Our customers run assays in microplates and fill them with multichannel pipettes, which is slow and uneven. We want to offer them a benchtop microplate reagent dispenser: one reagent, any common plate.

1. It takes SBS plates, 127.76 x 85.48 mm, with 96, 384 or 1536 wells (pitch 9, 4.5 and 2.25 mm), 14 to 45 mm tall and up to 0.5 kg full.
2. It draws from a 500 ml GL45 bottle beside it. Doses run from 10 µl to 2 ml a well. 100 µl into all 96 wells takes at most 20 s.
3. Everything the reagent touches comes out by hand without tools, and stands water, ethanol and autoclaving at 121 °C. No hand action takes more than 50 N.
4. When it stops or loses power, no reagent runs on and the dispensing head keeps its height.
5. Priming liquid is caught, and can be led off through a hose of 6 mm bore.
6. It measures at most 420 mm wide, 360 deep and 280 high, without bottle and hoses, and weighs at most 12 kg, so that one person can move it.
7. Nothing moves under power while the fluid path is being changed.
8. It runs from 100 to 240 V through an IEC C14 inlet, at 5 to 35 °C. Small spills stay away from the electrics, and surfaces are wiped with 70% ethanol.
9. The user sets volume and plate type on the instrument. It also needs a USB port for a computer and a serial port for a plate stacker.
10. We plan 300 a year. Parts and assembly should cost at most 2,500 euros each, with at most 40,000 euros of tooling for the whole product.

Our shop mills, turns, cuts and folds sheet, welds and prints plastics. Regular suppliers do injection moulding, resin and metal casting, extrusion, stamping, springs, circuit boards, anodising and painting, and we buy catalogue parts freely.

## Design

**What the plates and doses demand**

Eight nozzles at 9 mm fill one column of a 96-well plate. The finer plates need in-between positions: 48 columns at 2.25 mm span 105.75 mm along the plate, and four row positions span 6.75 mm across it. The nozzles must also rise by at least 31 mm between the lowest and tallest plates.

The load cases are a nozzle row driven onto a plate, the squeeze of the pump, and the user's hand on it.

**Moving the liquid without wetting the machine**

| Option | For | Against |
|---|---|---|
| Eight syringes | accurate | seals and valves are wetted; a 2 ml dose needs long barrels or refills |
| Pressurised bottle, eight valves | fast | eight wetted valves to remove and autoclave |
| Roller pump on eight tubes | only tubes and fittings are wetted | pulsing flow; tubes wear |

The roller pump wins on need 3. Tubes, hoses, inlet weight, connectors, nozzles and the blocks that hold them form a cassette that lifts out whole.

**Fitting the travel into 420 x 360 mm**

The plate moves from column to column, so the hoses flex only with the lift and the row shift. The tray is 145 mm long and needs 144 mm of travel to the last column of a 1536-well plate, which takes 289 mm. Run front to back, with 126 mm for lift and electrics behind, that makes 415 mm, past the depth limit. So the plate runs sideways, where there is room for 189 mm of travel.

The pump could stand beside the path, but its 66 mm mount would bring the width from 375 to 441 mm. It therefore hangs above one end. A 45 mm plate passes 54 mm under the shut pump.

An upright bulkhead separates the wet front from the mains and the controller. Two recesses, 3 mm deep, hold about 45 ml each.

**Closing eight tubes evenly**

The tubes have 1.1 mm bore and 0.95 mm walls. Eight 6 mm rollers sit on a radius of 9.98 mm, 7.64 mm apart. That length holds 7.64 x 0.95 mm² = 7.3 µl; less the flattened parts I expect about 5 µl a roller, to be measured. A 1.6 mm bore would pass about twice that, so the smallest dose would hang on a single roller.

The tubes loop under the rotor, and a hinged track closes from below. Its bed has a radius of 14.5 mm, which leaves 1.52 mm under each roller, 0.8 of two walls. The bed spans 60° and the rollers stand 45° apart, so one roller always shuts each tube. That stops siphoning without a valve.

I estimate 6.4 N a pinch. With two rollers on the bed: 16 x 6.4 x cos 22.5° = 95 N. A latch holds the track's front end, and the shut track locks the anchor blocks in. I allow 0.6 Nm to turn the pump, to be measured; the motor is rated 1.2 Nm.

**Holding any plate in the same corner**

Three fences leave 0.6 to 0.7 mm of play. A sprung pusher presses the open corner diagonally. At the loading position a fixed pin holds it open, so the plate drops in freely. Whether the tray stays there against the pusher's spring once the open guard has cut the motor is to be tested.

**Height that survives a power cut**

A belt lift would sink. A Tr8x2 screw has a lead angle of 5.2°, below a friction angle of about 8°, so it should hold. Its 85 mm stroke puts the nozzle tips 16 to 101 mm above the nest floor.

The screw stalls at about 100 N. On the outermost nozzle, 171 mm from the lift rail, that makes 17 Nm, against 36 Nm for the long carriage. The whole lift column rides on a second short rail, with 10 mm of row shift.

The plate's own travel uses a toothed belt, which is quick, and lets the user push the tray home without power.

**Where the tooling money goes**

A steel mould for the cover would, by my estimate, use up the 40,000 euros alone. The cover is cast in polyurethane instead. Moulds go to the small fluid parts, 24 to an instrument, and to the trough.

The base is 10 mm plate. At 15 mm it would weigh 375 x 305 x 5 mm x 2.7 g/cm³ = 1.5 kg more, and the instrument 12.2 kg.

| Pieces | Material | Process | What it asks of the shape |
|---|---|---|---|
| Base, carriage, cradle, pump mount, top, nose, track, latch, lift foot and column | aluminium 6061-T6 | milled; all but foot and column anodised | round inside corners |
| Bulkhead, tray frame | aluminium 6061-T6 | laser-cut, drilled, anodised | flat outline |
| Rear panel, screen retainer, belt clamp | aluminium 5052-H32 | laser-cut; panel folded | holes clear of the bend |
| Tray, lift arm, two brackets | stainless 304 | laser-cut; brackets folded | one thickness each |
| Rotor shaft, rollers, pivot, stud, knurled screws | stainless 303 | ground or turned | steps in line |
| Rotor flanges | phosphor bronze | turned, reamed | roller bearings in the flange itself |
| Inlet weight | stainless 316 | turned, drilled | passes a GL45 neck |
| Cover | cast polyurethane | cast, painted | draft, 4 mm walls, slides |
| Bezel; fences and pusher | ABS; acetal | milled | holes from behind, below or the side |
| Screw plugs | acetal | turned | plain disc |
| Anchor and nozzle blocks | PP | milled, reamed | reach from two sides |
| Trough; nozzles, connectors | PP; medical PP | moulded | draft, even walls |
| Pump tubes | silicone | extruded, cut | one section |
| Latch and pusher springs | stainless 304 | coiled | room for the coils when pressed |
| Controller | FR4 | etched, populated | sockets at the edges |

Motors, ball rails, lead nuts, belt, pulleys, bearings, coupling, sensors, touch display, 24 V supply, switched inlet, ball plungers, magnet and fasteners are bought.

**Catching the priming liquid**

With the tray home, the nozzles stand over a lift-out trough. Its floor falls 1° to a barb for the 6 mm hose, capped when unused. A magnet holds the trough down against the pull of the hose.

**Building it from the deck up**

1. Feet, rails, carriage, lift column and row drive go on the base.
2. The bulkhead follows with travel motor, idler and sensors, then belt and lift arm.
3. The pump is built on the bench, with rotor, track, nose and top, and screwed to the bulkhead; its motor goes on from behind.
4. Controller, rear panel and wiring come next, then the plate nest.
5. The cover goes on with its display, then the cradle, trough and cassette.

**Check against the brief**

| Need | Verdict |
|---|---|
| 1 Plates | Met for size, height and positions: 189 mm travel for 144 mm, 10 mm row shift for 6.75 mm, nozzles up to 101 mm above the nest floor for 45 mm plates. Weight: met, as 5 N x 82 mm = 0.4 Nm is little for the travel rail, whose short carriage bears about 25 Nm. Aim into 1536 wells to be tested |
| 2 Bottle | Met: the 22 mm inlet weight passes the 30 mm neck |
| 2 Dose and speed | To be tested. 10 µl is about two rollers, 2 ml about 50 turns. 100 µl takes 2.5 turns, so 12 columns need 30; with 11 moves of 0.3 s, the pump must run at 108 rpm |
| 3 Cassette | Removal without tools: met, as only a latch, two snap fingers, a magnet and a push-on cap hold the wetted parts. Water, ethanol and 121 °C: met by the materials, PP, silicone and stainless 316. Press fits after repeated autoclaving: to be tested |
| 3 Hand force | To be tested. I estimate 49 N to close the track, which leaves no real margin to 50 N. The track must get a longer lever at its front, or a toggle latch that draws it shut |
| 4 Power loss | Head height: to be tested with a greased screw, whose friction angle can fall to 5.7° (friction 0.1), against a lead angle of 5.2°. Tubes stay pinched; leakage and drips to be tested |
| 5 Priming | Met, if the waste bottle stands below the bench: the spout is only 14 mm above it. The trough holds about 59 ml to the brim, the eight filled lines about 11 ml |
| 6 Size | To be checked with the guard of need 7; without it 375 x 320 x 245 mm, with drain cap and switch |
| 6 Mass | To be checked with the guard; 10.7 kg without it leaves 1.3 kg |
| 7 No motion | Missed in part. A sensor on the shut track is to enable the motor drivers in hardware, which covers the open pump (to be tested). Nothing senses the nozzle block, which can be taken out with the pump shut. Before release, a guard must be added and tested that encloses the nozzle block and the tray's path and lets only the hoses past. A lid or the stacker must close its plate opening, and the motor drivers must be cut while the guard or this opening stands open |
| 8 Mains and surroundings | Inlet and supply: met, with a C14 inlet and a 100 to 240 V supply that gives 75 W for the 60 W needed. Spills: to be tested, as the bulkhead has openings for arm and idler and no seal on the base; it needs a sealing bead there and splash lips at the openings. 5 to 35 °C, and paint and bezel under ethanol: to be tested |
| 9 Controls | Hardware: met, with touch display, USB and stacker port. Software: still to be written and tested |
| 10 Cost | Not costed: parts, assembly and tooling must still be priced against their limits. The cast cover, flat sheet parts and only three moulded shapes serve it |

**What stays open**

- The roller gap is sensitive. Hook play, roller sag and journal play can open it from 1.52 to about 1.59 mm, 0.84 of two walls, before machining errors. This stays open until the tolerance chain is worked out and the tubes are leak-tested at the widest gap; if they leak, the hook must be made adjustable.
- The open track hangs to 33 mm above the bench, into the plate's path. It may only be opened with the tray home. Nothing in the model enforces that yet: the latch must get a lock that only the tray at home releases.

The lift can press with about 100 N before it stalls, and the nozzle row is unguarded. The guard asked for under need 7 must keep hands out during a run. The model still lacks this guard, the lid for its plate opening and the motor cut-off that goes with them.

design.py (build123d, millimetres) builds the pieces and their assembly, and ends with product, the parts list, where each made piece names the folder of its shop programs. Its other words: bodies: what moves as one, the first standing still; joins: how the copies of a body hold; joints: a tree, each at 0 in the pose drawn; stops: copies that meet at the end of a range; couples: gears, screws, belts and cables; followers: pushed along until they touch; springs: their two ends; order: each copy with the way it comes from, and how far; show: about six seconds of the product at work; beside: lies by the product; bends: pressed aside as the other moves; in_place: wound, tied or threaded where it sits; limbs: a latch, tab or flap that bends as part of its piece; carries: the load of its use; yearly: how many are made in a year; spec: the ratings, loads, sizes and flows of such a product; aside: pushed off its place meanwhile; harnesses: wires and cables with their ends, holds and runs, cut to length. Part 1 of 3:

FILE: design.py
"""Benchtop peristaltic microplate dispenser. Its front faces -x; the plate travels along y."""
from math import asin, atan2, cos, degrees, hypot, radians, sin, sqrt, tan

from build123d import *


UP, DOWN, BACK, FRONT, LEFT, RIGHT = (0, 0, 1), (0, 0, -1), (1, 0, 0), (-1, 0, 0), (0, 1, 0), (0, -1, 0)
CUT = Mode.SUBTRACT
PITCH = {2.5: 0.45, 3: 0.5, 4: 0.7, 6: 1, 8: 1.25}
CLEAR = {2.2: 2.5, 2.5: 2.9, 3: 3.4, 4: 4.5}
press, slip = 0.02, 0.01  # dowel holes are reamed this much under or over size
pilot_d = 1.7  # for 2.2 tapping screws
washer_t, toothed_t, lug_t = 0.8, 0.5, 0.8  # DIN 127 M3, DIN 6797 M4, ring terminal

# Base and trough
depth, width, foot_h, deck = 305, 375, 5, 15
bow, base_r, base_chamfer = 7, 25, 0.5
recess_rim, recess_back, recess_y, recess_deep, recess_r, recess_blend = 11, 127, (29, 176), 3, 15, 5
trough_x, trough_l, trough_w, trough_h, trough_sunk, trough_wall = 60.5, 115, 40, 19, 6, 2
trough_step, drain_z, drain_notch = 12, 5, 17
trough_floor, trough_fall = 4.3, 1  # the floor's middle, and its fall in degrees to the drain
spout_l, spout_bore = 15, (3.7, 4)  # root and tip
spout_r, spout_pad = 3.2, ((drain_z, 1.9), (trough_h, 1.65))  # the pad fills the undercut below the rim: height and reach
spout = [(0, 0), (2.9, 0), (3.7, -5), (spout_r, -5.3), (spout_r, -spout_l - 1.5), (0, -spout_l - 1.5)]  # barb for 6 mm hose
magnet_at, magnet, keeper = (50, 24.5, trough_sunk), (6, 3), (4, 10)  # they hold the trough down against its hose
feet = [(x, y, foot_h) for x in (40, 292) for y in (-150, 150)]

# Cover and screen
wall, draft_angle, cover_half, cover_r, top = 4, 0.5, 186.5, 6, 244
lip_x, lip_z, flare, knee, tilt, cheek = 140, (56, 80), (149.5, 90), (151, 165.5), 34, (148, 44)
tower_y, tower_x, tower_bow, tower_top, tower_rise = (-8.5, 157), 140, 6.5, 229, 5
pump_window, arm_slot = (68, 103, 202), (5, 63, 209)  # width, bottom, top
side_screw_z, side_screw_y = 25.5, 184.5
screen_y, screen_z = -95.5, 205
bezel, spigot, window, panel = (141, 77), (135, 67), (112, 47), (120, 56)
bezel_t, bezel_lip, sheet_t = 4, 1.5, 2
foam, foam_t, retainer_z = (5, 50), 3, -wall - 2  # strips squeezed by a third press on cover and display
bezel_screws = [(x, y, retainer_z - sheet_t) for x in (-63.7, 63.7) for y in (-24, 24)]

# Bulkhead, rear panel and electrics
bulk_front, bulk_back, bulk_low, bulk_top, bulk_y = 171, 179, 78, 207, (-4, 135)
bulk_x, lead_hole = (bulk_front + bulk_back) / 2, (bulk_back, 42, 165)
bulk_screws = [(bulk_x, y, foot_h) for y in (-140, -40, 55, 90, 125)]
rear_x, rear_half, rear_top = 300, 180, 239
rear_feet = [(rear_x - 11, y, deck + sheet_t) for y in (-48, 60, 165)]
rear_screws = [(rear_x, y, 232) for y in (-150, 150)]
board, board_t, board_at = (76, 116), 1.6, (259, -116, deck + 10)
board_holes = [(x, y, board_t) for x in (-33, 17) for y in (-53, 53)]
usb_y, stacker_y, coils = -38, -20, ("A1", "A2", "B2", "B1")
motors, sensors = {"LIFT": 0.4, "ROW": 0.4, "TRAVEL": 0.8, "PUMP": 1.5}, ("TRAVEL", "ROW", "LIFT")  # rms amps a winding; the lead screws stall at about 100 N
supply, supply_at, supply_holes = (99, 97, 30), (rear_x - sheet_t, -122, 165), [(-27.5, 0, 0), (27.5, 0, 0)]
inlet_at, inlet_cut, earth_at, spot_face = (rear_x, -10, 170), (27.5, 47.5), (rear_x, -40, 130), 0.3
earth_nut = (4, 7, 3.2)
bonds_z = toothed_t + lug_t + earth_nut[2]  # the incoming earth has the first nut to itself; the other lugs lie on that nut

# Switch of the bought mains inlet, about its rocker's pivot
switch_y, rocker_swing, rocker_half, rocker_floor, trunnion_d, trunnion_half = 15, 12, 8, -2, 2, 7.2
stem_d, stem_l, nose_r = 4.6, 10.5, 0.75
rocker_spring_z, rocker_spring = 1.5, (3, 0.4, 8)
blade, blade_t, blade_z, blade_tilt = (12, 4), 0.5, -13, 15  # it rocks on a knife edge and opens the contact by 3
nose_z = (blade_z * cos(radians(blade_tilt)) + blade_t + nose_r) / cos(radians(blade_tilt + rocker_swing / 2))

# Size 12 ball rails, NEMA 17 and 23 steppers, Tr8x2 nuts and optical forks
rail_w, rail_h, rail_pitch, rail_seat = 12, 8, 25, 3.5
short_block, long_block, block_w, block_h = 34.7, 45.4, 27, 13  # MGN12C under the carrier; MGN12H, 36 Nm, under column and arm
short_holes, long_holes = ([(x, y, block_h) for x in (-half, half) for y in (-10, 10)] for half in (7.5, 10))
stop_d, stop_l, stop_sunk, stop_side = 4, 16, 6, 10.5
datum_d, datum_l, datum_sunk = 3, 6, 3.5  # pins that square the rails and the arm
nema17, nema23 = (42.3, 34, 22, 5), (56.4, 56, 38.1, 6.35)  # square, length, pilot, shaft
encoder = (30, 14)
nema17_holes = [(x, y, 0) for x in (-15.5, 15.5) for y in (-15.5, 15.5)]
nema23_holes = [(x, y, 0) for x in (-23.57, 23.57) for y in (-23.57, 23.57)]
lead_d, lead, nut_l, nut_flange, nut_bore = 8, 2, 15, 3.5, 10.5
nut_holes, fork_holes, fork_t = [(-8, 0, 0), (8, 0, 0)], [(-9.5, 0, 0), (9.5, 0, 0)], 7
flat = 0.5  # depth of the flats under set screws

# Plate travel
travel, travel_x, travel_rail = 189, 156, 270
belt_z, belt_r, belt_t, belt_w, belt_turn, pulley_y, idler_y = 44, 5.7, 1.3, 6, 40, 155, -165
idler_stud = [(0, -16), (3.2, -16), (4, -15.2), (4, 0), (6, 0), (6, 9.8), (3.3, 9.8), (3.3, 10.6), (2.48, 10.6), (2.48, 19.6),
              (2, 19.6), (2, 20.35), (2.48, 20.35), (2.48, 21.7), (2.18, 22), (0, 22)]
idler_flats, idler_flats_z = 10, 3

# Carrier, about the middle of the nest floor
nest_at, nest = (74.5, -94.5, 40), (86.2, 128.4)  # SBS nest
plate, plate_h, plate_r, well_pitch = (85.48, 127.76), 14.35, 3.18, 9  # SBS plate, 96 wells
tray_x, tray_half, tray_t, frame_t, frame_back = (-49.5, 57), 72.5, 1, 4, 63.5
grip_notch, grip_window = (12, 23, 35), (37.5, 49.5, -17, 22)
fence_h, fence_back, lead_in = 6.5, 50, 0.8
under = -tray_t - frame_t
tray_screws = [(53.5, y, 0) for y in (64.5, 30, -23.5)]
carrier_pins = [(59, y, 2) for y in (60, -28)]
fence_screws = {"far": [(-46.3, 46), (0, 68.3), (46.5, 34)], "near": [(-46.3, -44), (-12, -68.3)], "rear": [(46.5, -21), (46.5, -33)]}
pusher_at, post, post_h, post_bevel, pusher_t, lever_w = (50, -54.5, 0), 6, 8, 2.5, 5, 7
pusher_shut, pusher_swing = -10, (-19, 3)  # degrees from held open: on a nominal plate, and at its stops
pusher_spring_at, pusher_spring = (59, -53, -7.7), (2.7, 0.35, 12)  # outside, wire, fitted length
release_pin, release_sunk = (4, 45), 6  # holds the pusher open where the plate is loaded
pusher_pivot = [(0, 0), (2.47, 0), (2.47, -5.4), (4, -5.4), (4, -6.6), (3.7, -6.9), (0, -6.9)]
carriage_y, carriage_half = (-48, 69), 16
belt_pinch = 0.3  # the clamp lands on the carriage with the teeth of the belt squeezed this much
belt_local = (travel_x - nest_at[0], 0, belt_z - belt_r - belt_pinch - nest_at[2])
clamp_screws = [(belt_local[0] + s, 0, belt_local[2] + sheet_t) for s in (-7, 7)]

# Lift and row shift
lift, row, lift_x, row_y, lift_z = 85, (-9, 1), 217, 7, 180
row_rail, lift_rail, lift_rail_z, row_screw, lift_screw = 65, 145, 139, 35, 120
foot_half, foot_top, shelf_t, screw_y, row_nut_z = 21, 30, 6, -36.5, 17
column_half, column_t, column_top = 20, 10, 213
column_screws = [(x, z) for x in (-15, 15) for z in (7, 23)]
row_motor_x, nut_shelf = 250, 155
bracket_feet = [(13, y, 3) for y in (-28, 28)]

# Arm and cradle, about the cradle's underside
arm_y, arm_t, arm_tip, arm_bar, arm_neck = 8.5, 3, 44, (150.5, 171.5), (165, 195)
cradle_at, cradle_half, cradle_y, cradle_h, bay = (78, -3, 152), 45.5, (-9, 11.5), (15, 20), (83, 12)
ribs, rib_w, rib_h, relief_d = (-17.5, 0, 17.5), 3, 1.8, 2.5
plungers, plunger_d, ball_d = [(x, cradle_y[1], cradle_h[0] / 2) for x in (-32, 32)], 4, 3  # press the nozzle block to the low wall
thumb_screws = [(x, cradle_y[1] + arm_t, 9) for x in (-26, 26)]
thumb_screw = [(0, -8), (1.1, -8), (1.5, -7.6), (1.5, 0), (4.2, 0), (4.5, 0.3), (4.5, 4.5), (4, 5), (0, 5)]

# Pump, about the middle of the rotor
pump_at, pump_half, pump_front = (85, 98, 165), 24, -67
roof, ledge, pump_top, spine_half, ledge_half, seat_half, gap_half, roof_end = 24, 27.5, 32, 9.5, 15, 48, 42, 74
nose_screws, plug_d, plug_t = [(-61, y, pump_top) for y in (-17, 17)], 9, 1.5
roof_screws = [(53, 0, pump_top), (67, -10, pump_top), (67, 10, pump_top)]
nose_dowels, mount_dowels = ([(x, s * y, roof) for s in (-1, 1)] for x, y in ((-51.5, 13), (67, 20)))
dowel_d, dowel_l, dowel_sunk = 3, 10, 6
key_at = (37, -4, pump_top)
tube_d, tube_bore = 3, 1.1
track_r, bed_angle, bed_blend, channel_half = 14.5, 30, 8, 19  # the bed presses this far to each side; the walls stand clear of the tubes
rollers, roller_d, journal_d, rotor_half, flange_t, flange_d, shaft_d, shaft_end = 8, 6, 3, 37, 7, 27, 8, 68
roller_circle = track_r - 0.8 * (tube_d - tube_bore) - roller_d / 2  # rollers close the tube to 0.8 of two walls
roller_pitch, tube_r = 360 / rollers, (roller_d + tube_d) / 2 - tube_bore  # the taut tube bends round each roller with its bore flattened
bearing_x, bearing_d, bearing_w, bearing_seat, end_float = 46, 16, 5, 16.01, 0.2  # bearings 688, tight on the shaft, slide in H7 seats
shaft_ground = shaft_d + 0.005  # k5
track_half, track_bottom, track_floor, track_end, lip, hook_z, cheek_half = 23, -26, -19, 57, -61, -22, 20.9
overtravel, track_chamfer = 0.4, 1  # the track lifts past the hook, and the tubes press it back onto it
hinge_at, boss_half, mount_x, mount_half, mount_z = (52, 0, -19), 15.1, (61, 86), 33, (-65, 38)
mount_screws, collar_d, collar_l, pilot_seat = [(mount_x[1], y, -52) for y in (-22, 22)], 44, 7.8, nema23[2] + 0.03
coupling_x, coupling_l, coupling_screws = 59.5, 22, (64.5, 76.5)
guard_at, guard, guard_screw_x = (hinge_at[0] + 0.5, -21, 8), (4, 20), 65.5  # senses the shut track
latch_at, latch_w, latch_floor, latch_heel = (-60, 0, -9), 26, -55.5, (-62, 22)
hook_play = 0.05  # lets the hook swing in under the lip of the shut track
latch_spring_at, latch_spring = (-64, 0, 14), (5, 0.5, 15)

# Cassette
channels = [(k - 3.5) * well_pitch for k in range(8)]  # pitch 9
anchor_y, anchor_h, port_y, port_d = (spine_half + 0.2, pump_half), 29, 19, 4
anchor_wall, anchor_post, toe_x, toe_y, toe_z = 2.5, 35, 38.7, (ledge_half + 0.1, channel_half - 0.15), (20, roof - 0.1)
port_z = anchor_h - 6  # the barbs lie sunk, clear of knocks
head_z, head_play, head_lead = (-6, 33), 0.1, 2
finger_t, finger_gap, finger_root, finger_bite = 2.6, 3.4, 18, 0.5
barb = [(0.8, 0), (0.8, 2), (0.97, 2), (0.75, 5)]  # crest 1.3 x the hose's bore of 1.5
pump_barb = [(0.6, 0), (0.6, 4), (0.72, 4), (0.52, 6)]  # crest 1.3 x the pump tube's bore
shank_l, shank_ring, stretch, tube_lean, tube_bend = 4, 0.15, 2.7, 9, 10  # each leg of a pump tube is cut short by the stretch
tube_end = ledge + port_z - shank_l - stretch
roller_y, roller_z = (roller_circle * f(radians(roller_pitch / 2)) for f in (cos, sin))
tube_slant = (port_y - roller_y - tube_r * cos(radians(tube_lean)) - tube_bend * (1 - cos(radians(tube_lean)))) / sin(radians(tube_lean))
tube_neck = tube_end + roller_z - tube_slant * cos(radians(tube_lean)) + (tube_r - tube_bend) * sin(radians(tube_lean))
tube_path = [(tube_bend, tube_lean, tube_slant), (tube_r, roller_pitch - tube_lean, 2 * roller_z), *2 * [(tube_r, roller_pitch, 2 * roller_z)],
             (tube_r, roller_pitch - tube_lean, tube_slant), (tube_bend, tube_lean, tube_neck)]  # radius, angle, straight
bottle_at, bottle = (205, 290, 0), (86, 176)  # GL45 bottle, 500 ml
weight_d, weight_h, weight_circle = 22, 20, 7  # passes a GL45 neck


def at(point, out=UP, across=None):
    """The place at a point whose z axis points out."""
    return Plane(origin=point, x_dir=across, z_dir=out).location


def on(place, points, rise=0):
    """The places at points of another place, raised along its z axis."""
    return [place * Pos(x, y, z + rise) for x, y, z in points]


def facing(out, points):
    return [at(p, out) for p in points]


def spot(place, x=0, y=0, z=0):
    return [round(v, 3) for v in (place * Pos(x, y, z)).position]


def swing(reach, arm, gap):
    """The angle at which a corner of a lever, reach behind its pivot and arm beside it, meets a wall gap behind the pivot."""
    return round(degrees(asin(gap / hypot(reach, arm)) - atan2(reach, arm)), 1)


PUMP, NEST, CRADLE, BOARD = Pos(pump_at), Pos(nest_at), Pos(cradle_at), Pos(board_at)
SCREEN = at((knee[0] + (screen_z - knee[1]) * tan(radians(tilt)), screen_y, screen_z), (-cos(radians(tilt)), 0, sin(radians(tilt))), RIGHT)
ROTOR = PUMP * at((0, 0, 0), BACK, LEFT)
TROUGH = Pos(trough_x, 0, deck - trough_sunk)
SPOUT = TROUGH * at((-trough_l / 2 - spout_l, 0, drain_z), FRONT)  # capped until a waste hose goes on
FOOT = Pos(lift_x, row_y, deck + block_h)
column_y = arm_y + arm_t + block_h
TRAVEL_RAIL, TRAVEL_BLOCK = (at((travel_x, y, deck), UP, LEFT) for y in (0, nest_at[1]))
ROW_RAIL, ROW_BLOCK = (Pos(x, row_y, deck) for x in (lift_x + sum(row) / 2, lift_x))
LIFT_RAIL, LIFT_BLOCK = (at((lift_x, column_y, z), RIGHT, UP) for z in (lift_rail_z, lift_z))
TRAVEL_MOTOR = at((bulk_back, pulley_y, belt_z), FRONT, UP)
ROW_MOTOR = at((row_motor_x, row_y, deck + block_h + row_nut_z), FRONT, UP)
LIFT_MOTOR = FOOT * Pos(0, screw_y, foot_top - shelf_t)
PUMP_MOTOR = at((bulk_back, *pump_at[1:]), FRONT, LEFT)
ROW_NUT, LIFT_NUT = FOOT * at((foot_half, 0, row_nut_z), BACK, UP), Pos(lift_x, row_y + screw_y, nut_shelf + arm_t)
ROW_BRACKET, NUT_BRACKET = Pos(row_motor_x - arm_t, row_y, deck), at((lift_x, arm_y, nut_shelf), UP, RIGHT)
REAR, IDLER = at((rear_x, 0, deck), UP, FRONT), at((bulk_front, idler_y, belt_z), FRONT, UP)
SUPPLY, INLET = at(supply_at, FRONT, LEFT), at(inlet_at, BACK, LEFT)
SWITCH, STEM, BLADE = INLET * Pos(Y=switch_y), Rot(Y=-rocker_swing / 2), Pos(Z=blade_z) * Rot(Y=blade_tilt)
BULKHEAD, EARTH = Pos(bulk_front, 0, 0), at(earth_at, FRONT, UP) * Pos(Z=sheet_t)
BONDS = [Pos(254, -47, deck - spot_face), at((225, 105, deck - spot_face), UP, FRONT), at((bulk_back, 105, 62), BACK, DOWN)]
FORKS = [at((bulk_front, -126, belt_z - belt_r + sheet_t / 2), FRONT, UP),
         at((lift_x - 4, column_y + column_t - 1, deck), UP, LEFT),
         at((bulk_back, arm_y + arm_t / 2, arm_neck[1] + 6), BACK, RIGHT)]
RAIL_SCREWS = [on(rail, [(k * rail_pitch, 0, 0) for k in used]) for rail, used in
               ((TRAVEL_RAIL, (-5, -2, 0, 2, 5)), (ROW_RAIL, (-1, 1)), (LIFT_RAIL, (-2.5, -0.5, 2.5)))]
STOPS = [on(block, [(low - (length + stop_d) / 2, stop_side, 0), (high + (length + stop_d) / 2, stop_side, 0)]) for block, length, low, high in
         ((TRAVEL_BLOCK, short_block, 0, travel), (ROW_BLOCK, long_block, *row), (LIFT_BLOCK, long_block, -lift, 0))]
DATUMS = [[places[k] * Pos(Y=-(rail_w + datum_d) / 2) for k in (0, -1)] for places in RAIL_SCREWS]
ARM_DATUMS = on(LIFT_BLOCK, [(x, (block_w + datum_d) / 2, block_h + arm_t) for x in (-11, 6)])
SIDE_SCREWS = [at((bulk_x, s * side_screw_y, side_screw_z), (0, s, 0)) for s in (-1, 1)]
TIES = ([at((bulk_back, y, 68), BACK, LEFT) for y in (-125, -70, 52)] + [at((bulk_back, *p), BACK, UP) for p in ((52, 190), (-168, 68))]
        + [at((rear_x - sheet_t, *p), FRONT, LEFT) for p in ((-45, 95), (55, 95), (150, 95), (-32, 208))])
PORTS = [PUMP * Pos(0, s * port_y, ledge) for s in (1, -1)]
KEY = at((-key_at[0] - 1.5, anchor_y[0], pump_top + 2.2), RIGHT)  # in the inlet block only: on the wrong seat it strikes the outlet marker
GUARD, GUARD_SCREW = at(guard_at, BACK, UP), at((guard_screw_x, -mount_half, guard_at[2]), RIGHT)
PLATE = Pos((plate[0] - nest[0]) / 2, (nest[1] - plate[1]) / 2)  # pushed into the far front corner
CORNER = PLATE * Pos(plate[0] / 2 - plate_r, plate_r - plate[1] / 2) * Rot(Z=-45) * Pos(plate_r + post / 2, 0)
POST, *POST_STOPS = (Pos(pusher_at) * Rot(Z=a - pusher_shut) * Pos(pusher_at).inverse() * CORNER for a in (0, *pusher_swing))
RELEASE = at((bulk_front, nest_at[1] + pusher_at[1] - (lever_w + release_pin[0]) / 2, nest_at[2] + pusher_spring_at[2]), FRONT)
HEAD = CRADLE * Pos(Y=-head_play)  # against the low wall
BALLS = [HEAD * Pos(x, (bay[1] + ball_d) / 2 - head_play, z) for x, _, z in plungers]
WEIGHT = Pos(bottle_at) * Pos(Z=3)
DIPS = [(weight_circle * cos(radians(45 * k)), weight_circle * sin(radians(45 * k)), weight_h) for k in (3, 4, 2, 5, 1, 6, 0, 7)]
reliefs = [(x + s * relief_d / sqrt(8), y * (bay[1] / 2 - relief_d / sqrt(8))) for x, s, y in
           [(-s * bay[0] / 2, s, y) for s in (-1, 1) for y in (-1, 1)] + [(x + s * rib_w / 2, s, 1) for x in ribs for s in (-1, 1)]]
latch_swing = swing(latch_heel[0] - latch_at[0], latch_heel[1] - latch_at[2], latch_floor - latch_at[0])
track_swing, track_lift = 70, -round(degrees(overtravel / (hinge_at[0] - pump_front)), 2)
track_shut = round(degrees(hook_play / (hinge_at[0] - lip)), 2)  # where it rests on the hook
lug_z = round(hinge_at[2] - (hinge_at[2] - track_bottom) / cos(radians(track_swing)) - (hinge_at[0] - bearing_x) * tan(radians(track_swing)), 2)


# Features, added to the part or sketch that is being built

def block(x, y, z, r=0, mode=Mode.ADD):
    """A box between two limits on each axis, its upright edges rounded."""
    box = Solid.make_box(x[1] - x[0], y[1] - y[0], z[1] - z[0], Plane((x[0], y[0], z[0])))
    add(box.fillet(r, box.edges().filter_by(Axis.Z)) if r else box, mode=mode)


def both(half):
    return -half, half


def slab(size, z, r=0, more=0, mode=Mode.ADD):
    block(both(size[0] / 2 + more), both(size[1] / 2 + more), z, r, mode)


def rod(d, z, mode=Mode.ADD):
    add(Solid.make_cylinder(d / 2, z[1] - z[0], Plane.XY.offset(z[0])), mode=mode)


def holes(places, d, deep, home=Location()):
    """Holes that go in against each place's z axis; home is where the piece stands among those places."""
    add([Solid.make_cylinder(d / 2, deep, Plane(home.inverse() * p).offset(-deep)) for p in places], mode=CUT)


def tapped(places, d, deep, home=Location()):
    holes(places, d, deep, home)
    holes(places, d - PITCH[d], deep + 2 * PITCH[d], home)


def dowelled(places, d, deep, home=Location(), fit=-press):
    holes(places, d + fit, deep, home)
    holes(places, d - 0.2, deep + 1, home)


def corners(sketch, *points):
    return [sketch.vertices().sort_by_distance((*p, 0))[0] for p in points]


def turned(profile):
    with BuildPart() as piece:
        with BuildSketch(Plane.XZ):
            Polygon(*profile, align=None)
        revolve(axis=Axis.Z)
    return piece.part


def angle(t, half, leg, height):
    """Sheet bent once, inside radius t: the web stands on x = 0 and the leg lies along +x."""
    with BuildPart() as piece:
        with BuildSketch(Plane.XZ) as side:
            Polygon((0, 0), (leg, 0), (leg, t), (t, t), (t, height), (0, height), align=None)
            fillet(corners(side, (t, t)), t)
            fillet(corners(side, (0, 0)), 2 * t)
        extrude(amount=half, both=True)
        fillet(piece.edges().filter_by(Axis.X).group_by(Axis.Z)[-1] + piece.edges().filter_by(Axis.Z).group_by(Axis.X)[-1], 3)
    return piece.part


# Housing

def bowed(inset):
    """The base's outline, with its bowed front set back by inset."""
    with BuildSketch() as plan:
        with BuildLine():
            front = ThreePointArc((bow + inset, -width / 2), (inset, 0), (bow + inset, width / 2))
            Polyline(front @ 1, (depth, width / 2), (depth, -width / 2), front @ 0)
        make_face()
    return plan.sketch


def make_base():
    with BuildPart() as spill:
        with BuildSketch(Plane.XY.offset(deck - recess_deep)) as plan:
            add(bowed(recess_rim))
            with Locations((0, recess_y[0])):
                Rectangle(recess_back, recess_y[1] - recess_y[0], align=Align.MIN, mode=Mode.INTERSECT)
            fillet(plan.vertices(), recess_r)
        extrude(amount=2 * recess_blend)
        fillet(spill.edges().group_by(Axis.Z)[0], recess_blend)
        mirror(about=Plane.XZ)
    with BuildPart() as base:
        with BuildSketch(Plane.XY.offset(foot_h)) as plan:
            add(bowed(0))
            fillet(plan.vertices().group_by(Axis.X)[0], base_r)
            fillet(plan.vertices().group_by(Axis.X)[-1], 3)
        extrude(amount=deck - foot_h)
        chamfer(base.edges().group_by(Axis.Z)[-1], base_chamfer)
        add(spill.part, mode=CUT)
        with Locations(TROUGH):
            slab((trough_l, trough_w), (0, trough_sunk), 3.5, mode=CUT)
            block((-trough_x, 0), both(drain_notch / 2), (0, trough_sunk), mode=CUT)
        # fixing holes
        tapped(RAIL_SCREWS[0] + RAIL_SCREWS[1] + on(FORKS[1], fork_holes) + on(BOARD, board_holes, deck - board_at[2] - board_t), 3, 6.5)
        tapped(on(ROW_BRACKET, bracket_feet, -arm_t) + on(Pos(), rear_feet, -sheet_t), 3, 6.5)
        tapped(BONDS[:2], 4, 6)
        holes([p * Pos(Z=spot_face) for p in BONDS[:2]], 10, spot_face)
        holes(on(TROUGH, [magnet_at]), magnet[0] + 0.1, magnet[1] + 0.1)
        dowelled(DATUMS[0] + DATUMS[1], datum_d, datum_sunk)
        dowelled(STOPS[0] + STOPS[1], stop_d, stop_sunk)
        with Locations(facing(DOWN, bulk_screws)):
            CounterSinkHole(CLEAR[4] / 2, 4.5, counter_sink_angle=90)
    return base.part


def cover_body(inset):
    """The cover's outside, or the room inside it when set in by the wall."""
    lean = tan(radians(draft_angle))
    ridge = (knee[0] + (top - knee[1]) * tan(radians(tilt)), top)
    back, low = (depth, top + 1.5), deck - 20
    with BuildPart() as hood:
        with BuildSketch(Plane.XZ) as side:
            Polygon((lip_x - 0.7, low), (depth, low), back, ridge, knee, flare, (lip_x, lip_z[1]), align=None)
            if inset:
                offset(amount=-inset, kind=Kind.INTERSECTION)
            fillet(corners(side, back, ridge, (lip_x, lip_z[1])), cover_r + 2 - inset)
            fillet(corners(side, knee), 20 - inset)
            fillet(corners(side, flare), 12 + inset)
        extrude(amount=width / 2, both=True)
        with BuildSketch(Plane.YZ):
            Trapezoid(2 * (cover_half + deck * lean - inset), 2 * top, 90 - draft_angle, align=(Align.CENTER, Align.MIN))
        extrude(amount=2 * depth, mode=Mode.INTERSECT)
        sides = hood.faces().sort_by(Axis.Y)
        fillet([e for e in sides[0].edges() + sides[-1].edges() if e.center().Z > 1], cover_r - inset)
    with BuildPart() as tower:
        for z in (0, top):
            out = (tower_top - z) * lean - inset
            y0, y1 = tower_y[0] - out, tower_y[1] + out
            with BuildSketch(Plane.XY.offset(z)) as plan:
                with BuildLine():
                    front = ThreePointArc((tower_x - out, y0), (tower_x - tower_bow - out, (y0 + y1) / 2), (tower_x - out, y1))
                    Polyline(front @ 1, (ridge[0] + 15, y1), (ridge[0] + 15, y0), front @ 0)
                make_face()
                fillet(plan.vertices().group_by(Axis.X)[0], 8 - inset)
        loft(ruled=True)
        split(bisect_by=Plane(Pos(tower_x - tower_bow, 0, tower_top - inset) * Rot(Y=-tower_rise)), keep=Keep.BOTTOM)
        fillet(tower.faces().sort_by(Axis.Z)[-1].edges(), 2.5)
    return hood.part + tower.part


def make_cover():
    outside, room = cover_body(0), cover_body(wall)
    with BuildPart() as cover:
        add(outside)
        add(room, mode=CUT)
        extrude(section(room, Plane.YZ.offset(depth - 10), mode=Mode.PRIVATE), 30, dir=BACK, mode=CUT)  # open to the rear panel
        with BuildSketch(Plane.XZ) as mouth:
            Polygon((0, -1), (depth + 1, -1), (depth + 1, deck), (depth - 20, deck), (cheek[0], deck + 2), cheek, (lip_x + 0.5, lip_z[0]), (0, lip_z[0]), align=None)
            fillet(corners(mouth, cheek), 10)
        extrude(amount=width, both=True, mode=CUT)
        for y, (wide, *z) in ((pump_at[1], pump_window), (arm_y + arm_t / 2, arm_slot)):
            with BuildSketch(Plane.YZ), Locations((y, sum(z) / 2)):
                RectangleRounded(wide, z[1] - z[0], 1.5)
            extrude(amount=cheek[0], mode=CUT)
        with Locations(SCREEN):
            slab(spigot, (-wall - 1, 1), 4, 0.3, CUT)
        for _, y, z in rear_screws:  # bosses
            block((rear_x - 18, rear_x - sheet_t), (y - 4, y + 4), (z - 4, top), 2)
        holes(facing(BACK, rear_screws), 2.3, 15)
        holes(SIDE_SCREWS, CLEAR[3], wall)
        holes([p * Pos(Z=wall) for p in SIDE_SCREWS], 8, wall)
    return cover.part


def make_bezel():
    with BuildPart() as frame:
        slab(bezel, (0, bezel_t), 4)
        chamfer(frame.edges().group_by(Axis.Z)[-1], 0.5)
        slab(spigot, (retainer_z, 0), 4)
        slab(window, (0, bezel_t), 1.6, mode=CUT)
        slab(panel, (retainer_z, bezel_t - bezel_lip), 3.2, mode=CUT)
        holes(facing(DOWN, bezel_screws), pilot_d, 7.5)
    return frame.part


def make_screen_retainer():
    with BuildPart() as retainer:
        z = (retainer_z - sheet_t, retainer_z)
        slab((spigot[0] + 12, panel[1] + 4), z, 3)
        slab(panel, z, 3, -8, CUT)
        holes(facing(DOWN, bezel_screws), CLEAR[2.2], sheet_t)
    return retainer.part


def make_bulkhead():
    thick = bulk_back - bulk_front
    half = cover_half - wall - 0.3  # the free edge of the cover springs in to it
    shoulder = half - 1.2
    with BuildPart() as bulkhead:
        with BuildSketch(Plane.YZ) as face:
            Polygon((-half, deck), (half, deck), (shoulder, bulk_low), (bulk_y[1], bulk_low), (bulk_y[1], bulk_top),
                    (bulk_y[0], bulk_top), (bulk_y[0], bulk_low), (-shoulder, bulk_low), align=None)
            fillet([v for v in face.vertices() if v.Y > deck], 4)
            with Locations((arm_y + arm_t / 2, lift_z - lift / 2)):
                SlotOverall(lift + arm_neck[1] - arm_neck[0] + 4, thick + 3, 90, mode=CUT)
            with Locations((idler_y, belt_z)):
                SlotCenterToCenter(4, 8.4, mode=CUT)  # tensions the belt
        extrude(amount=thick)
        for motor, middle, bolts, d in ((TRAVEL_MOTOR, nema17[2] + 0.4, nema17_holes, 3), (PUMP_MOTOR, collar_d + 0.6, nema23_holes, 4)):
            holes([motor * Pos(Z=thick)], middle, thick, BULKHEAD)
            holes(on(motor, bolts, thick), CLEAR[d], thick, BULKHEAD)
        holes([PUMP * p for p in facing(FRONT, mount_screws)], CLEAR[4], thick, BULKHEAD)
        holes(on(FORKS[0], fork_holes) + on(FORKS[2], fork_holes), 3, thick, BULKHEAD)
        tapped([at((x, y, deck), DOWN) for x, y, _ in bulk_screws], 4, 12, BULKHEAD)
        tapped(SIDE_SCREWS, 3, 10, BULKHEAD)
        holes(BONDS[2:], 4, thick, BULKHEAD)
        holes([RELEASE], release_pin[0] - press, thick, BULKHEAD)
        holes([at(lead_hole, BACK)], 12, thick, BULKHEAD)
    return bulkhead.part


def make_rear_panel():
    sheet = angle(sheet_t, rear_half, 17, rear_top - deck)
    with BuildPart() as rear:
        add(sheet)
        holes(facing(UP, rear_feet) + facing(BACK, rear_screws) + on(SUPPLY, supply_holes), CLEAR[3], sheet_t, REAR)
        holes([at(earth_at, BACK)], 4, sheet_t, REAR)
        with BuildSketch(Plane(REAR.inverse() * Plane.YZ.offset(rear_x).location)):
            with Locations(inlet_at[1:]):
                Rectangle(*inlet_cut)
            with Locations((board_at[1] + usb_y, board_at[2] + board_t + 5.5)):
                RectangleRounded(15, 14, 1)  # USB type B
            with Locations((board_at[1] + stacker_y, board_at[2] + board_t + 6.8)):
                RectangleRounded(15, 15.5, 1)  # RJ12
            with Locations((110, 55), (110, 185)), GridLocations(9, 0, 11, 1):
                SlotOverall(40, 3, 90)
        extrude(amount=-sheet_t, mode=CUT)
    return rear.part


def make_controller():
    with BuildPart() as pcb:
        slab(board, (0, board_t))
        holes(facing(UP, board_holes), 3.2, board_t)
        holes([Pos(board[0] / 2 - 5.1, stacker_y + y, board_t) for y in both(5.08)], 3.25, board_t)  # pegs of the RJ12 socket
    return pcb.part


def above_floor(drop=0):
    """All that lies over the trough's sloping floor."""
    return Pos(Z=trough_floor - drop) * Rot(Y=-trough_fall) * Solid.make_cylinder(trough_l, 2 * trough_h)


def trough_body(inset):
    with BuildPart() as body:
        for z0, z1, more in ((0, trough_step + inset, -0.4), (trough_step + inset, trough_h, 1)):
            with BuildSketch(Plane.XY.offset(z0)):
                RectangleRounded(trough_l + 2 * (more - inset), trough_w + 2 * (more - inset), 5 + more - inset)
            extrude(amount=z1 - z0, taper=-1)
        if inset:
            add(above_floor(), mode=Mode.INTERSECT)
        fillet(body.faces().sort_by(Axis.Z)[0].edges(), 1)
    return body.part


def make_trough():
    outside, room, nipple = trough_body(0), trough_body(trough_wall), turned(spout)
    tip = TROUGH.inverse() * SPOUT
    with BuildPart() as hollow:  # under the floor
        with BuildSketch():
            RectangleRounded(trough_l - 2 * trough_wall - 1, trough_w - 2 * trough_wall - 1, 3)
        extrude(amount=trough_floor, taper=2)
        add(above_floor(trough_wall), mode=CUT)
    with BuildPart() as trough:
        add([outside, tip * nipple])
        for (z, reach), flare_by in zip(spout_pad, (0, 0.5)):
            with BuildSketch(Plane((-trough_l / 2, 0, z))):
                Rectangle(2 * reach, 2 * spout_r + flare_by)
        loft()
        with BuildSketch(Plane(Pos(magnet_at)).offset(0.2)):  # boss of the keeper
            SlotCenterPoint((0, -2), (0, -4), keeper[0] + 2 * trough_wall)
        extrude(amount=trough_h - trough_sunk - 0.2, taper=-1)
        add([room, hollow.part, tip * Rot(X=180) * Solid.make_cone(spout_bore[1] / 2, spout_bore[0] / 2, spout_l + 3.4)], mode=CUT)
        holes([at(magnet_at, DOWN)], keeper[0] - 0.1, keeper[1] + 1)
    return trough.part


# Carrier

def tray_plan():
    (x0, x1), (notch, inner, outer) = tray_x, grip_notch
    with BuildSketch() as plan:
        Polygon((x0, -tray_half), (x1, -tray_half), (x1, tray_half), (x0, tray_half),
                (x0, outer), (x0 + notch, inner), (x0 + notch, -inner), (x0, -outer), align=None)
        fillet([v for v in plan.vertices() if abs(v.Y) < tray_half], 4)
        fillet([v for v in plan.vertices() if abs(v.Y) > tray_half - 1], 1)
        with Locations((grip_window[0], grip_window[2])):
            RectangleRounded(grip_window[1] - grip_window[0], grip_window[3] - grip_window[2], 0.5, align=Align.MIN, mode=CUT)
        slot = [tuple(spot(POST_STOPS[k], x * post / 2, y * (post / 2 + 0.7))[:2]) for k, x, y in ((0, -1, 1), (0, -1, -1), (0, 1, -1), (1, 1, -1), (1, 1, 1))]
        Polygon(*slot, align=None, mode=CUT)
        fillet(corners(plan, *slot), 0.6)
    return plan.sketch


def fence_places(*names):
    return [at((x, y, under), DOWN) for name in names or fence_screws for x, y in fence_screws[name]]


def make_tray():
    with BuildPart() as tray:
        with BuildSketch():
            add(tray_plan())
            with Locations((tray_screws[0][0], 21.5)):
                SlotOverall(4, 2, mode=CUT)
        extrude(amount=-tray_t)
        holes(facing(UP, tray_screws + [pusher_at]), CLEAR[2.5], tray_t)
        holes(fence_places(), CLEAR[2.2], -under)
    return tray.part


def make_tray_frame():
    with BuildPart() as frame:
        with BuildSketch(Plane.XY.offset(under)):
            add(tray_plan())
        extrude(amount=frame_t)
        block((tray_x[1] - 4, frame_back), (-59, 65), (under, -tray_t), 1)
        holes(facing(UP, tray_screws + [pusher_at]), CLEAR[2.5], -under)
        holes(facing(UP, carrier_pins), 2.6, 10)
        holes(fence_places(), CLEAR[2.2], frame_t)
    return frame.part


def fence(name, outline, relieved=()):
    with BuildPart() as piece:
        with BuildSketch() as plan:
            Polygon(*outline, align=None)
            if relieved:
                with Locations(*relieved):
                    Circle(2, mode=CUT)
        extrude(amount=fence_h)
        chamfer(piece.edges().group_by(Axis.Z)[-1], lead_in)
        holes(fence_places(name), pilot_d, 10.1)
    return piece.part


def make_far_fence():
    x, y, end = nest[0] / 2, nest[1] / 2, grip_notch[2] + 3
    return fence("far", [(tray_x[0], end), (-x, end), (-x, y), (x, y), (x, grip_window[3]), (fence_back, grip_window[3]),
                         (fence_back, tray_half), (tray_x[0], tray_half)], [(1 - x, y - 1), (x - 1, y - 1)])


def make_near_fence():
    x, y, end = nest[0] / 2, nest[1] / 2, grip_notch[2] + 3
    return fence("near", [(tray_x[0], -tray_half), (-3, -tray_half), (-3, -y), (-x, -y), (-x, -end), (tray_x[0], -end)], [(1 - x, 1 - y)])


def make_rear_fence():
    return fence("rear", [(nest[0] / 2, -38.5), (fence_back, -38.5), (fence_back, -16), (nest[0] / 2, -16)])


def make_pusher():
    with BuildPart() as pusher:
        with BuildSketch(Plane.XY.offset(under - 0.2)) as lever:
            with Locations(pusher_at):
                Circle(4.5)
            for end in (POST.position, Vector(pusher_spring_at[0], pusher_at[1])):
                SlotCenterPoint((end + Vector(pusher_at)) / 2, end, lever_w)
            with Locations(POST):
                RectangleRounded(post + 2, post + 2, 1)
            offset(amount=3.5)
            offset(amount=-3.5, mode=Mode.REPLACE)
        extrude(amount=-pusher_t)
        with Locations(POST):
            slab((post, post), (under - 0.2, post_h - post_bevel))
        extrude(pusher.faces().sort_by(Axis.Z)[-1], post_bevel, taper=30)
        holes([Pos(pusher_at)], 5, 12)
        holes([at(pusher_spring_at, RIGHT)], 3.1, 3)
    return pusher.part


def make_pusher_pivot():
    bush = turned(pusher_pivot)
    with BuildPart() as pivot:
        add(bush)
        holes([Pos()], 2.5, 8)
    return pivot.part


def make_carriage():
    low, pad = deck + block_h - nest_at[2], belt_local[2]
    neck, end = frame_back + 4, belt_local[0] + block_w / 2 + 0.7
    with BuildPart() as carriage:
        with BuildSketch(Plane.XY.offset(low)) as plan:
            Polygon((grip_window[1], carriage_y[0]), (neck, carriage_y[0]), (neck, -carriage_half), (end, -carriage_half), (end, carriage_half),
                    (neck, carriage_half), (neck, carriage_y[1]), (grip_window[1], carriage_y[1]), align=None)
            fillet(corners(plan, (neck, -carriage_half), (neck, carriage_half)), 6)
        extrude(amount=pad - low)
        block((0, frame_back + 0.5), both(tray_half), (under, 0), mode=CUT)
        holes(on(TRAVEL_BLOCK, short_holes, pad - low), CLEAR[3], pad - low, NEST)
        holes(on(TRAVEL_BLOCK, short_holes, pad - low), 6, pad - low - 5, NEST)
        with Locations(belt_local):
            slab((belt_w + 1, 2 * tray_half), (belt_pinch - belt_t, 0), mode=CUT)
        holes(facing(UP, clamp_screws), 3, 15)
        holes(facing(UP, tray_screws), 2.5, 15)
        holes(facing(UP, carrier_pins), 2.5 - press, 15)
        holes([at(pusher_spring_at, RIGHT)], 3.1, pusher_spring[2])
    return carriage.part


def make_belt_clamp():  # its tail is the flag of the travel sensor
    with BuildPart() as clamp:
        with BuildSketch(Plane(Pos(belt_local))) as plan:
            Polygon((-11, -6), (5, -6), (5, -26), (13.5, -26), (13.5, 6), (-11, 6), align=None)
            fillet(plan.vertices(), 1)
        extrude(amount=sheet_t)
        holes(facing(UP, clamp_screws), CLEAR[3], sheet_t)
    return clamp.part


def make_idler_stud():
    blank = turned(idler_stud)
    with BuildPart() as stud:
        add(blank)
        with Locations(Rot(), Rot(Z=180)):
            block((idler_flats / 2, idler_flats), both(idler_flats), (idler_flats_z, idler_stud[-1][1]), mode=CUT)
    return stud.part


# Lift

def make_lift_foot():
    side = column_y - row_y
    with BuildPart() as foot:
        block(both(foot_half), (-14, side), (0, foot_top))
        block(both(foot_half), (block_w / 2, side + 4), (-2.5, 0))  # lies against the block's reference edge, and the column stands on it
        block(both(foot_half), (screw_y - foot_half, side), (foot_top - shelf_t, foot_top))
        holes(on(ROW_BLOCK, long_holes, foot_top), CLEAR[3], foot_top, FOOT)
        holes(on(ROW_BLOCK, long_holes, foot_top), 6, 3, FOOT)
        holes([LIFT_MOTOR * Pos(Z=shelf_t)], nema17[2] + 0.4, shelf_t, FOOT)
        holes(on(LIFT_MOTOR, nema17_holes, shelf_t), CLEAR[3], shelf_t, FOOT)
        holes([ROW_NUT], nut_bore, 2 * foot_half, FOOT)
        tapped(on(ROW_NUT, nut_holes), 3, 6.5, FOOT)
        tapped([at((x, side, z), LEFT) for x, z in column_screws], 4, 8)
    return foot.part


def make_lift_column():
    y = (column_y - row_y, column_y - row_y + column_t)
    with BuildPart() as column:
        block(both(column_half), y, (0, column_top - deck - block_h))
        block((-column_half, 10 - column_half), (y[1] - 2, y[1]), (1.5 - block_h, 0))  # flag of the row sensor
        fillet(column.edges().filter_by(Axis.Y).sort_by_distance((10 - column_half, y[1], 0))[0], 5.5)
        holes([at((x, y[1], z), LEFT) for x, z in column_screws], CLEAR[4], column_t)
        tapped(RAIL_SCREWS[2], 3, 6.5, FOOT)
        dowelled(STOPS[2], stop_d, stop_sunk, FOOT)
        dowelled(DATUMS[2], datum_d, datum_sunk, FOOT)
    return column.part


def make_row_bracket():
    sheet = angle(arm_t, 34, 20, 52)
    with BuildPart() as bracket:
        add(sheet)
        holes([ROW_MOTOR * Pos(Z=arm_t)], nema17[2] + 0.4, arm_t, ROW_BRACKET)
        holes(on(ROW_MOTOR, nema17_holes, arm_t), CLEAR[3], arm_t, ROW_BRACKET)
        holes(facing(UP, bracket_feet), CLEAR[3], arm_t)
    return bracket.part


def make_nut_bracket():
    sheet = angle(arm_t, 15, 50, 40)
    with BuildPart() as bracket:
        add(sheet)
        holes(on(LIFT_BLOCK, long_holes, 2 * arm_t), CLEAR[3], arm_t, NUT_BRACKET)
        holes([LIFT_NUT], nut_bore, arm_t, NUT_BRACKET)
        holes(on(LIFT_NUT, nut_holes), 3, arm_t, NUT_BRACKET)
    return bracket.part


def make_lift_arm():
    end, crest = lift_x + 15, (128.5, arm_neck[1])
    with BuildPart() as arm:
        with BuildSketch(Plane(CRADLE.inverse() * Plane.XZ.offset(-arm_y).location)) as side:
            Polygon((arm_tip, arm_bar[0]), (lip_x, arm_bar[0]), (lip_x, arm_neck[0] - 5), (lip_x + 5, arm_neck[0]), (end, arm_neck[0]),
                    (end, arm_neck[1]), crest, (123, arm_bar[1]), (arm_tip, arm_bar[1]), align=None)
            fillet(side.vertices() - corners(side, crest), 2)
            fillet(corners(side, crest), 14)
        extrude(amount=-arm_t)
        holes(on(LIFT_BLOCK, long_holes, arm_t), CLEAR[3], arm_t, CRADLE)
        holes(facing(LEFT, thumb_screws), 3.2, arm_t)
        holes(ARM_DATUMS, datum_d - press, arm_t, CRADLE)
    return arm.part


def make_cradle():
    with BuildPart() as cradle:
        block(both(cradle_half), cradle_y, (0, cradle_h[0]))
        block(both(cradle_half), (bay[1] / 2, cradle_y[1]), (0, cradle_h[1]))
        slab(bay, (0, cradle_h[1]), mode=CUT)
        with Locations([(x, bay[1] / 2) for x in ribs]):
            block(both(rib_w / 2), (-rib_h, 0), (0, cradle_h[0]))
        holes([Pos(x, y, cradle_h[1]) for x, y in reliefs], relief_d, cradle_h[1])
        holes(facing(LEFT, thumb_screws), 3, 10)
        holes(facing(LEFT, plungers), plunger_d - press, 10)
    return cradle.part


def make_knurled_screw():  # the knurl is rolled but not drawn
    return turned(thumb_screw)


# Pump

def make_pump_mount():
    with BuildPart() as mount:
        block(mount_x, both(mount_half), mount_z)
        block((bearing_x, mount_x[0]), both(boss_half), both(roof))
        block((bearing_x, mount_x[0]), both(track_half), (lug_z - 5, lug_z))  # the open track lies on this lug
        block((0, roof_end), both(mount_half), (roof, mount_z[1]), mode=CUT)
        # collar that centres the motor, bearing seat, coupling room, sensor seat and fixing holes
        with Locations(at((mount_x[1], 0, 0), BACK)):
            rod(collar_d, (0, collar_l))
            rod(pilot_seat, (collar_l - 2, collar_l), CUT)
            rod(22, (-28, collar_l), CUT)
        holes([at((bearing_x, 0, 0), FRONT)], bearing_seat, bearing_w)
        holes([at((bearing_x, 0, 0), FRONT)], 13, 20)
        with Locations(GUARD):
            rod(guard[0] + 0.1, (0, guard[1] + 2), CUT)
        holes([GUARD_SCREW], 3, mount_half + guard_at[1])
        holes([Pos(X=12) * GUARD_SCREW], 13, mount_half + guard_at[1] + guard[0])
        dowelled(facing(UP, mount_dowels), dowel_d, dowel_sunk)
        holes([at((x, mount_half, 0), LEFT) for x in coupling_screws], 4, mount_half)
        tapped([p * Rot(X=180) for p in on(PUMP_MOTOR, nema23_holes, bulk_back - bulk_front)], 4, 8.5, PUMP)
        tapped(facing(BACK, mount_screws) + on(Pos(), roof_screws, roof - pump_top), 4, 10)
        tapped([at((hinge_at[0], s * boss_half, hinge_at[2]), (0, s, 0)) for s in (-1, 1)], 4, 10)
    return mount.part

def make_pump_top():
    with BuildPart() as lid:
        block((pump_front, roof_end), both(pump_half), (roof, pump_top), 1)
        with Locations(Rot(), Rot(Z=180)):
            block(both(seat_half), (spine_half, 2 * pump_half), (ledge, pump_top), 3.2, CUT)
            block(both(gap_half), (ledge_half, 2 * pump_half), (roof, ledge), 3.2, CUT)
        dowelled(facing(DOWN, nose_dowels + mount_dowels), dowel_d, dowel_l - dowel_sunk + 0.5, fit=slip)
        with Locations(nose_screws):
            CounterBoreHole(CLEAR[3] / 2, plug_d / 2, 3 + plug_t)
        with Locations(roof_screws):
            CounterBoreHole(CLEAR[4] / 2, 4, 4)
        holes([Pos(key_at)], 3, pump_top - roof)
    return lid.part


def make_screw_plug():
    with BuildPart() as plug:
        rod(plug_d + 0.08, (-plug_t, 0))
        chamfer(plug.edges().filter_by(GeomType.CIRCLE).sort_by(Axis.Z)[0], 0.3)
        holes([Pos(3, 0)], 1.2, plug_t)
    return plug.part


def make_pump_nose():
    front = pump_front + 1
    with BuildPart() as nose:
        with BuildSketch(Plane.YZ.offset(latch_floor)):
            Circle(channel_half - 1)
            Rectangle(2 * channel_half - 2, roof, align=(Align.CENTER, Align.MIN))
        extrude(amount=-bearing_x - latch_floor)
        block((front, latch_floor), both(cheek_half), (track_floor + 1, roof))
        chamfer(nose.edges().filter_by(Axis.X).group_by(Axis.Z)[0], 1.5)  # the cheeks centre the rising track
        block((front, latch_floor), both(latch_w / 2 + 0.3), (track_floor, roof), mode=CUT)
        # seats of bearing, spring and pins
        holes([at((-bearing_x, 0, 0), BACK)], bearing_seat, bearing_w + end_float)
        holes([at((-bearing_x, 0, 0), BACK)], 13, bearing_w + end_float + 1)
        holes([at(latch_spring_at, FRONT)], 5.5, latch_spring[2])
        holes([at(latch_at, LEFT) * Pos(Z=pump_half)], 4 - press, 2 * pump_half)
        tapped(on(Pos(), nose_screws, roof - pump_top), 3, 8)
        dowelled(facing(UP, nose_dowels), dowel_d, dowel_sunk)
    return nose.part


def make_track():
    front, rim = pump_front + 1, roof - overtravel
    keel = -track_r / cos(radians(bed_angle))
    side = [(channel_half, keel + channel_half * tan(radians(bed_angle))), (channel_half, rim - track_chamfer), (channel_half + track_chamfer, rim)]
    with BuildPart() as track:
        with BuildSketch(Plane.XY.offset(track_bottom)) as plan:
            Polygon((front, 0), (track_end, 0), (track_end, track_half), (-gap_half, track_half), (-bearing_x, pump_half), (front, pump_half), align=None)
            fillet(corners(plan, (-gap_half, track_half)), 10)
            fillet(corners(plan, (front, pump_half)), 1.5)
            mirror(about=Plane.XZ)
        extrude(amount=rim - track_bottom)
        with BuildSketch(Plane.YZ) as channel:
            Polygon((0, keel), *side, *[(-y, z) for y, z in side[::-1]], align=None)
            fillet(channel.vertices().group_by(Axis.Y)[1], bed_blend)
            fillet(corners(channel, (0, keel)), track_r)
        extrude(amount=pump_front, both=True, mode=CUT)
        # room for the nose, the latch and the hinge boss
        block((2 * front, 2 - gap_half), both(cheek_half + 0.1), (track_floor, roof), 6.5, CUT)
        block((2 * front, lip), both(latch_w / 2 + 3.5), (track_bottom, track_floor), 3.2, CUT)
        block((2 * front, lip + 4), both(latch_w / 2 + 3.5), (track_bottom, hook_z), 3.2, CUT)
        block((39.5, 2 * track_end), both(boss_half + 0.15), (track_bottom, roof), 3.2, CUT)
        block((hinge_at[0], track_end), both(pump_half), (hinge_at[2] + 6, roof), mode=CUT)
        holes([at(hinge_at, LEFT) * Pos(Z=pump_half)], 5, 2 * pump_half)
    return track.part


def make_latch():
    face, throat, hook, catch = pump_front - 1, pump_front + 2, lip + 2, hook_z - hook_play
    with BuildPart() as latch:
        with BuildSketch(Plane.XZ) as side:  # hook
            Polygon((face, track_bottom), (hook - 3, track_bottom), (hook, hook_z - 0.4), (hook, catch), (throat, catch), (throat, hook_z + 7),
                    (latch_floor, hook_z + 7), (latch_floor, hook_z + 11), (latch_floor - 0.5, latch_at[2]), latch_heel, (face, latch_heel[1]), align=None)
            fillet(corners(side, (throat, catch), (throat, hook_z + 7)), 3.2)
            fillet(corners(side, (face, track_bottom), (face, latch_heel[1])), 1)
        extrude(amount=latch_w / 2, both=True)
        holes([at(latch_at, LEFT) * Pos(Z=latch_w)], 4.1, 2 * latch_w)
        holes([at(latch_spring_at, FRONT)], 5.5, latch_spring[2])
    return latch.part


def make_rotor_shaft():
    with BuildPart() as shaft:
        with Locations(at((0, 0, 0), BACK)):
            rod(shaft_ground, (-bearing_x - bearing_w, shaft_end))
        chamfer(shaft.edges().filter_by(GeomType.CIRCLE), 0.4)
        with Locations([(x, shaft_d / 2) for x in (*both(rotor_half + flange_t / 2), coupling_screws[0])]):
            Box(5, 2 * flat, shaft_d, mode=CUT)
    return shaft.part


def roller_places():
    return PolarLocations(roller_circle, rollers, 180 / rollers).locations


def make_rotor_flange():
    with BuildPart() as flange:
        rod(flange_d, (0, flange_t))
        rod(10.4, (0, bearing_x - rotor_half))
        rod(shaft_d + 0.02, (0, bearing_x - rotor_half), CUT)
        holes([Pos(Z=flange_t) * p for p in roller_places()], journal_d, flange_t)
        holes([at((flange_d / 2, 0, flange_t / 2), BACK)], 3, flange_d / 2)
    return flange.part


def make_roller():
    with BuildPart() as roller:
        rod(journal_d - 0.04, both(rotor_half + flange_t - 1))
        rod(roller_d, both(rotor_half - 0.2))
        chamfer([e for e in roller.edges().filter_by(GeomType.CIRCLE) if e.radius > journal_d / 2 or abs(e.arc_center.Z) > rotor_half], 0.3)
    return roller.part


# Cassette

def make_anchor_block():
    """Slides in from the side with its toes under the pump top, where the shut track locks them in. Its barbs stand in an open recess."""
    with BuildPart() as anchor:
        block(both(seat_half - 0.2), anchor_y, (ledge, ledge + anchor_h))
        for s in (-1, 1):
            block(sorted((s * anchor_post, s * toe_x)), (anchor_y[0], toe_y[1]), (toe_z[0], ledge))
            block(sorted((s * (seat_half - 3.5), s * seat_half)), (0, toe_y[0]), (ledge, pump_top + 2), mode=CUT)
        block(both(seat_half), (0, toe_y[0]), (toe_z[1], ledge), mode=CUT)
        with BuildSketch(Plane.XZ), Locations((0, ledge)):
            RectangleRounded(2 * anchor_post, 2 * (port_z - shank_l), 2.1)
        extrude(amount=anchor_wall - anchor_y[1], mode=CUT)
        holes([KEY], stop_d - 0.1, stop_l / 2)
        holes([Pos(x, port_y, ledge + anchor_h) for x in channels], 5.5, anchor_h - port_z)
        holes([Pos(x, port_y, ledge + port_z) for x in channels], port_d, shank_l + 2)
    return anchor.part


def make_nozzle_block():
    end, half = bay[0] / 2 - 0.2, bay[1] / 2 - head_play
    body, bead = end - finger_t - finger_gap, bay[0] / 2 + finger_bite
    with BuildPart() as head:
        with BuildSketch(Plane.XZ):  # a finger at each end clicks under the cradle and then lies unstressed
            Polygon((0, head_z[0]), (end - 1, head_z[0]), (bead, -1.4), (bead, -0.8), (end, 0.2),
                    (end, head_z[1]), (0, head_z[1]), align=None)
            with Locations((body + finger_gap / 2, head_z[0])):
                SlotOverall(2 * (finger_root - head_z[0]), finger_gap, 90, mode=CUT)
            mirror(about=Plane.YZ)
        extrude(amount=half, both=True)
        block(both(body), (cradle_y[0] + 0.5, 0), (cradle_h[0], head_z[1]))
        with Locations([Rot(Z=a) * Pos(0, half, head_z[0] + head_lead) * Rot(X=-30) for a in (0, 180)]):  # lead-in
            block(both(bay[0]), (0, half), (-2 * head_lead, 0), mode=CUT)
        with BuildSketch(Plane.XZ.offset(-half)):  # the middle groove locates; the mouths flare
            for x in ribs:
                w = rib_w + (0.3 if x else 0.1)
                with Locations((x, head_z[0])):
                    Rectangle(w, head_z[1] - head_z[0], align=(Align.CENTER, Align.MIN))
                    Trapezoid(w + 3.5, 5, 70, align=(Align.CENTER, Align.MIN))
        extrude(amount=rib_h, mode=CUT)
        seats = [at((x, 0, head_z[0]), DOWN) for x in channels]
        holes(seats, port_d, shank_l)
        holes(seats, port_d - 0.2, head_z[1] - head_z[0])  # clears a hose that is on its barb
    return head.part


def barbed_shank(end):
    """Flange, press shank with a biting ring, and barb, shared by nozzle and connector."""
    seat = port_d / 2
    return [(2.5, -1), (2.5, 0), (seat + 0.04, 0), (seat + 0.04, 3), (seat + shank_ring, 3), (seat - 0.2, shank_l), *[(r, shank_l + z) for r, z in end]]


def make_nozzle():
    return turned([(0.25, -5), (0.55, -5), (1.1, -1), *barbed_shank(barb), (0.5, shank_l + barb[-1][1]), (0.4, -1), (0.25, -3.5)])


def make_connector():
    return turned([(0.5, -6), *[(r, -1 - z) for r, z in barb[::-1]], *barbed_shank(pump_barb),
                   (0.27, shank_l + pump_barb[-1][1]), (0.27, shank_l), (0.45, shank_l - 1)])


def make_pump_tube():  # drawn round and at its cut length; pushed home on both barbs, it is stretched 6%
    """Taut over four rollers, which lie in it by its bore; under the lowest two, the track's bed lies in it by the squeeze of its walls."""
    with BuildPart() as tube:
        with BuildLine(Plane.YZ):
            run = Line((port_y, tube_end), (port_y, tube_end - tube_neck))
            for r, turn, length in tube_path:
                arc = JernArc(run @ 1, run % 1, r, -turn)
                run = Line(arc @ 1, arc @ 1 + (arc % 1) * length)
        with BuildSketch(Plane((0, port_y, tube_end))):
            Circle(tube_d / 2)
            Circle(tube_bore / 2, mode=CUT)
        sweep()
    return tube.part


def make_inlet_weight():  # its foot keeps the tube ends off the bottle's floor
    with BuildPart() as weight:
        rod(weight_d, (2, weight_h))
        chamfer(weight.edges().filter_by(GeomType.CIRCLE), 0.5)
        rod(9, (0, 2))
        holes(facing(UP, DIPS), tube_d + 0.4, weight_h - 5)
        holes(facing(UP, DIPS), tube_d - 0.1, weight_h)  # a short land grips each hose
    return weight.part
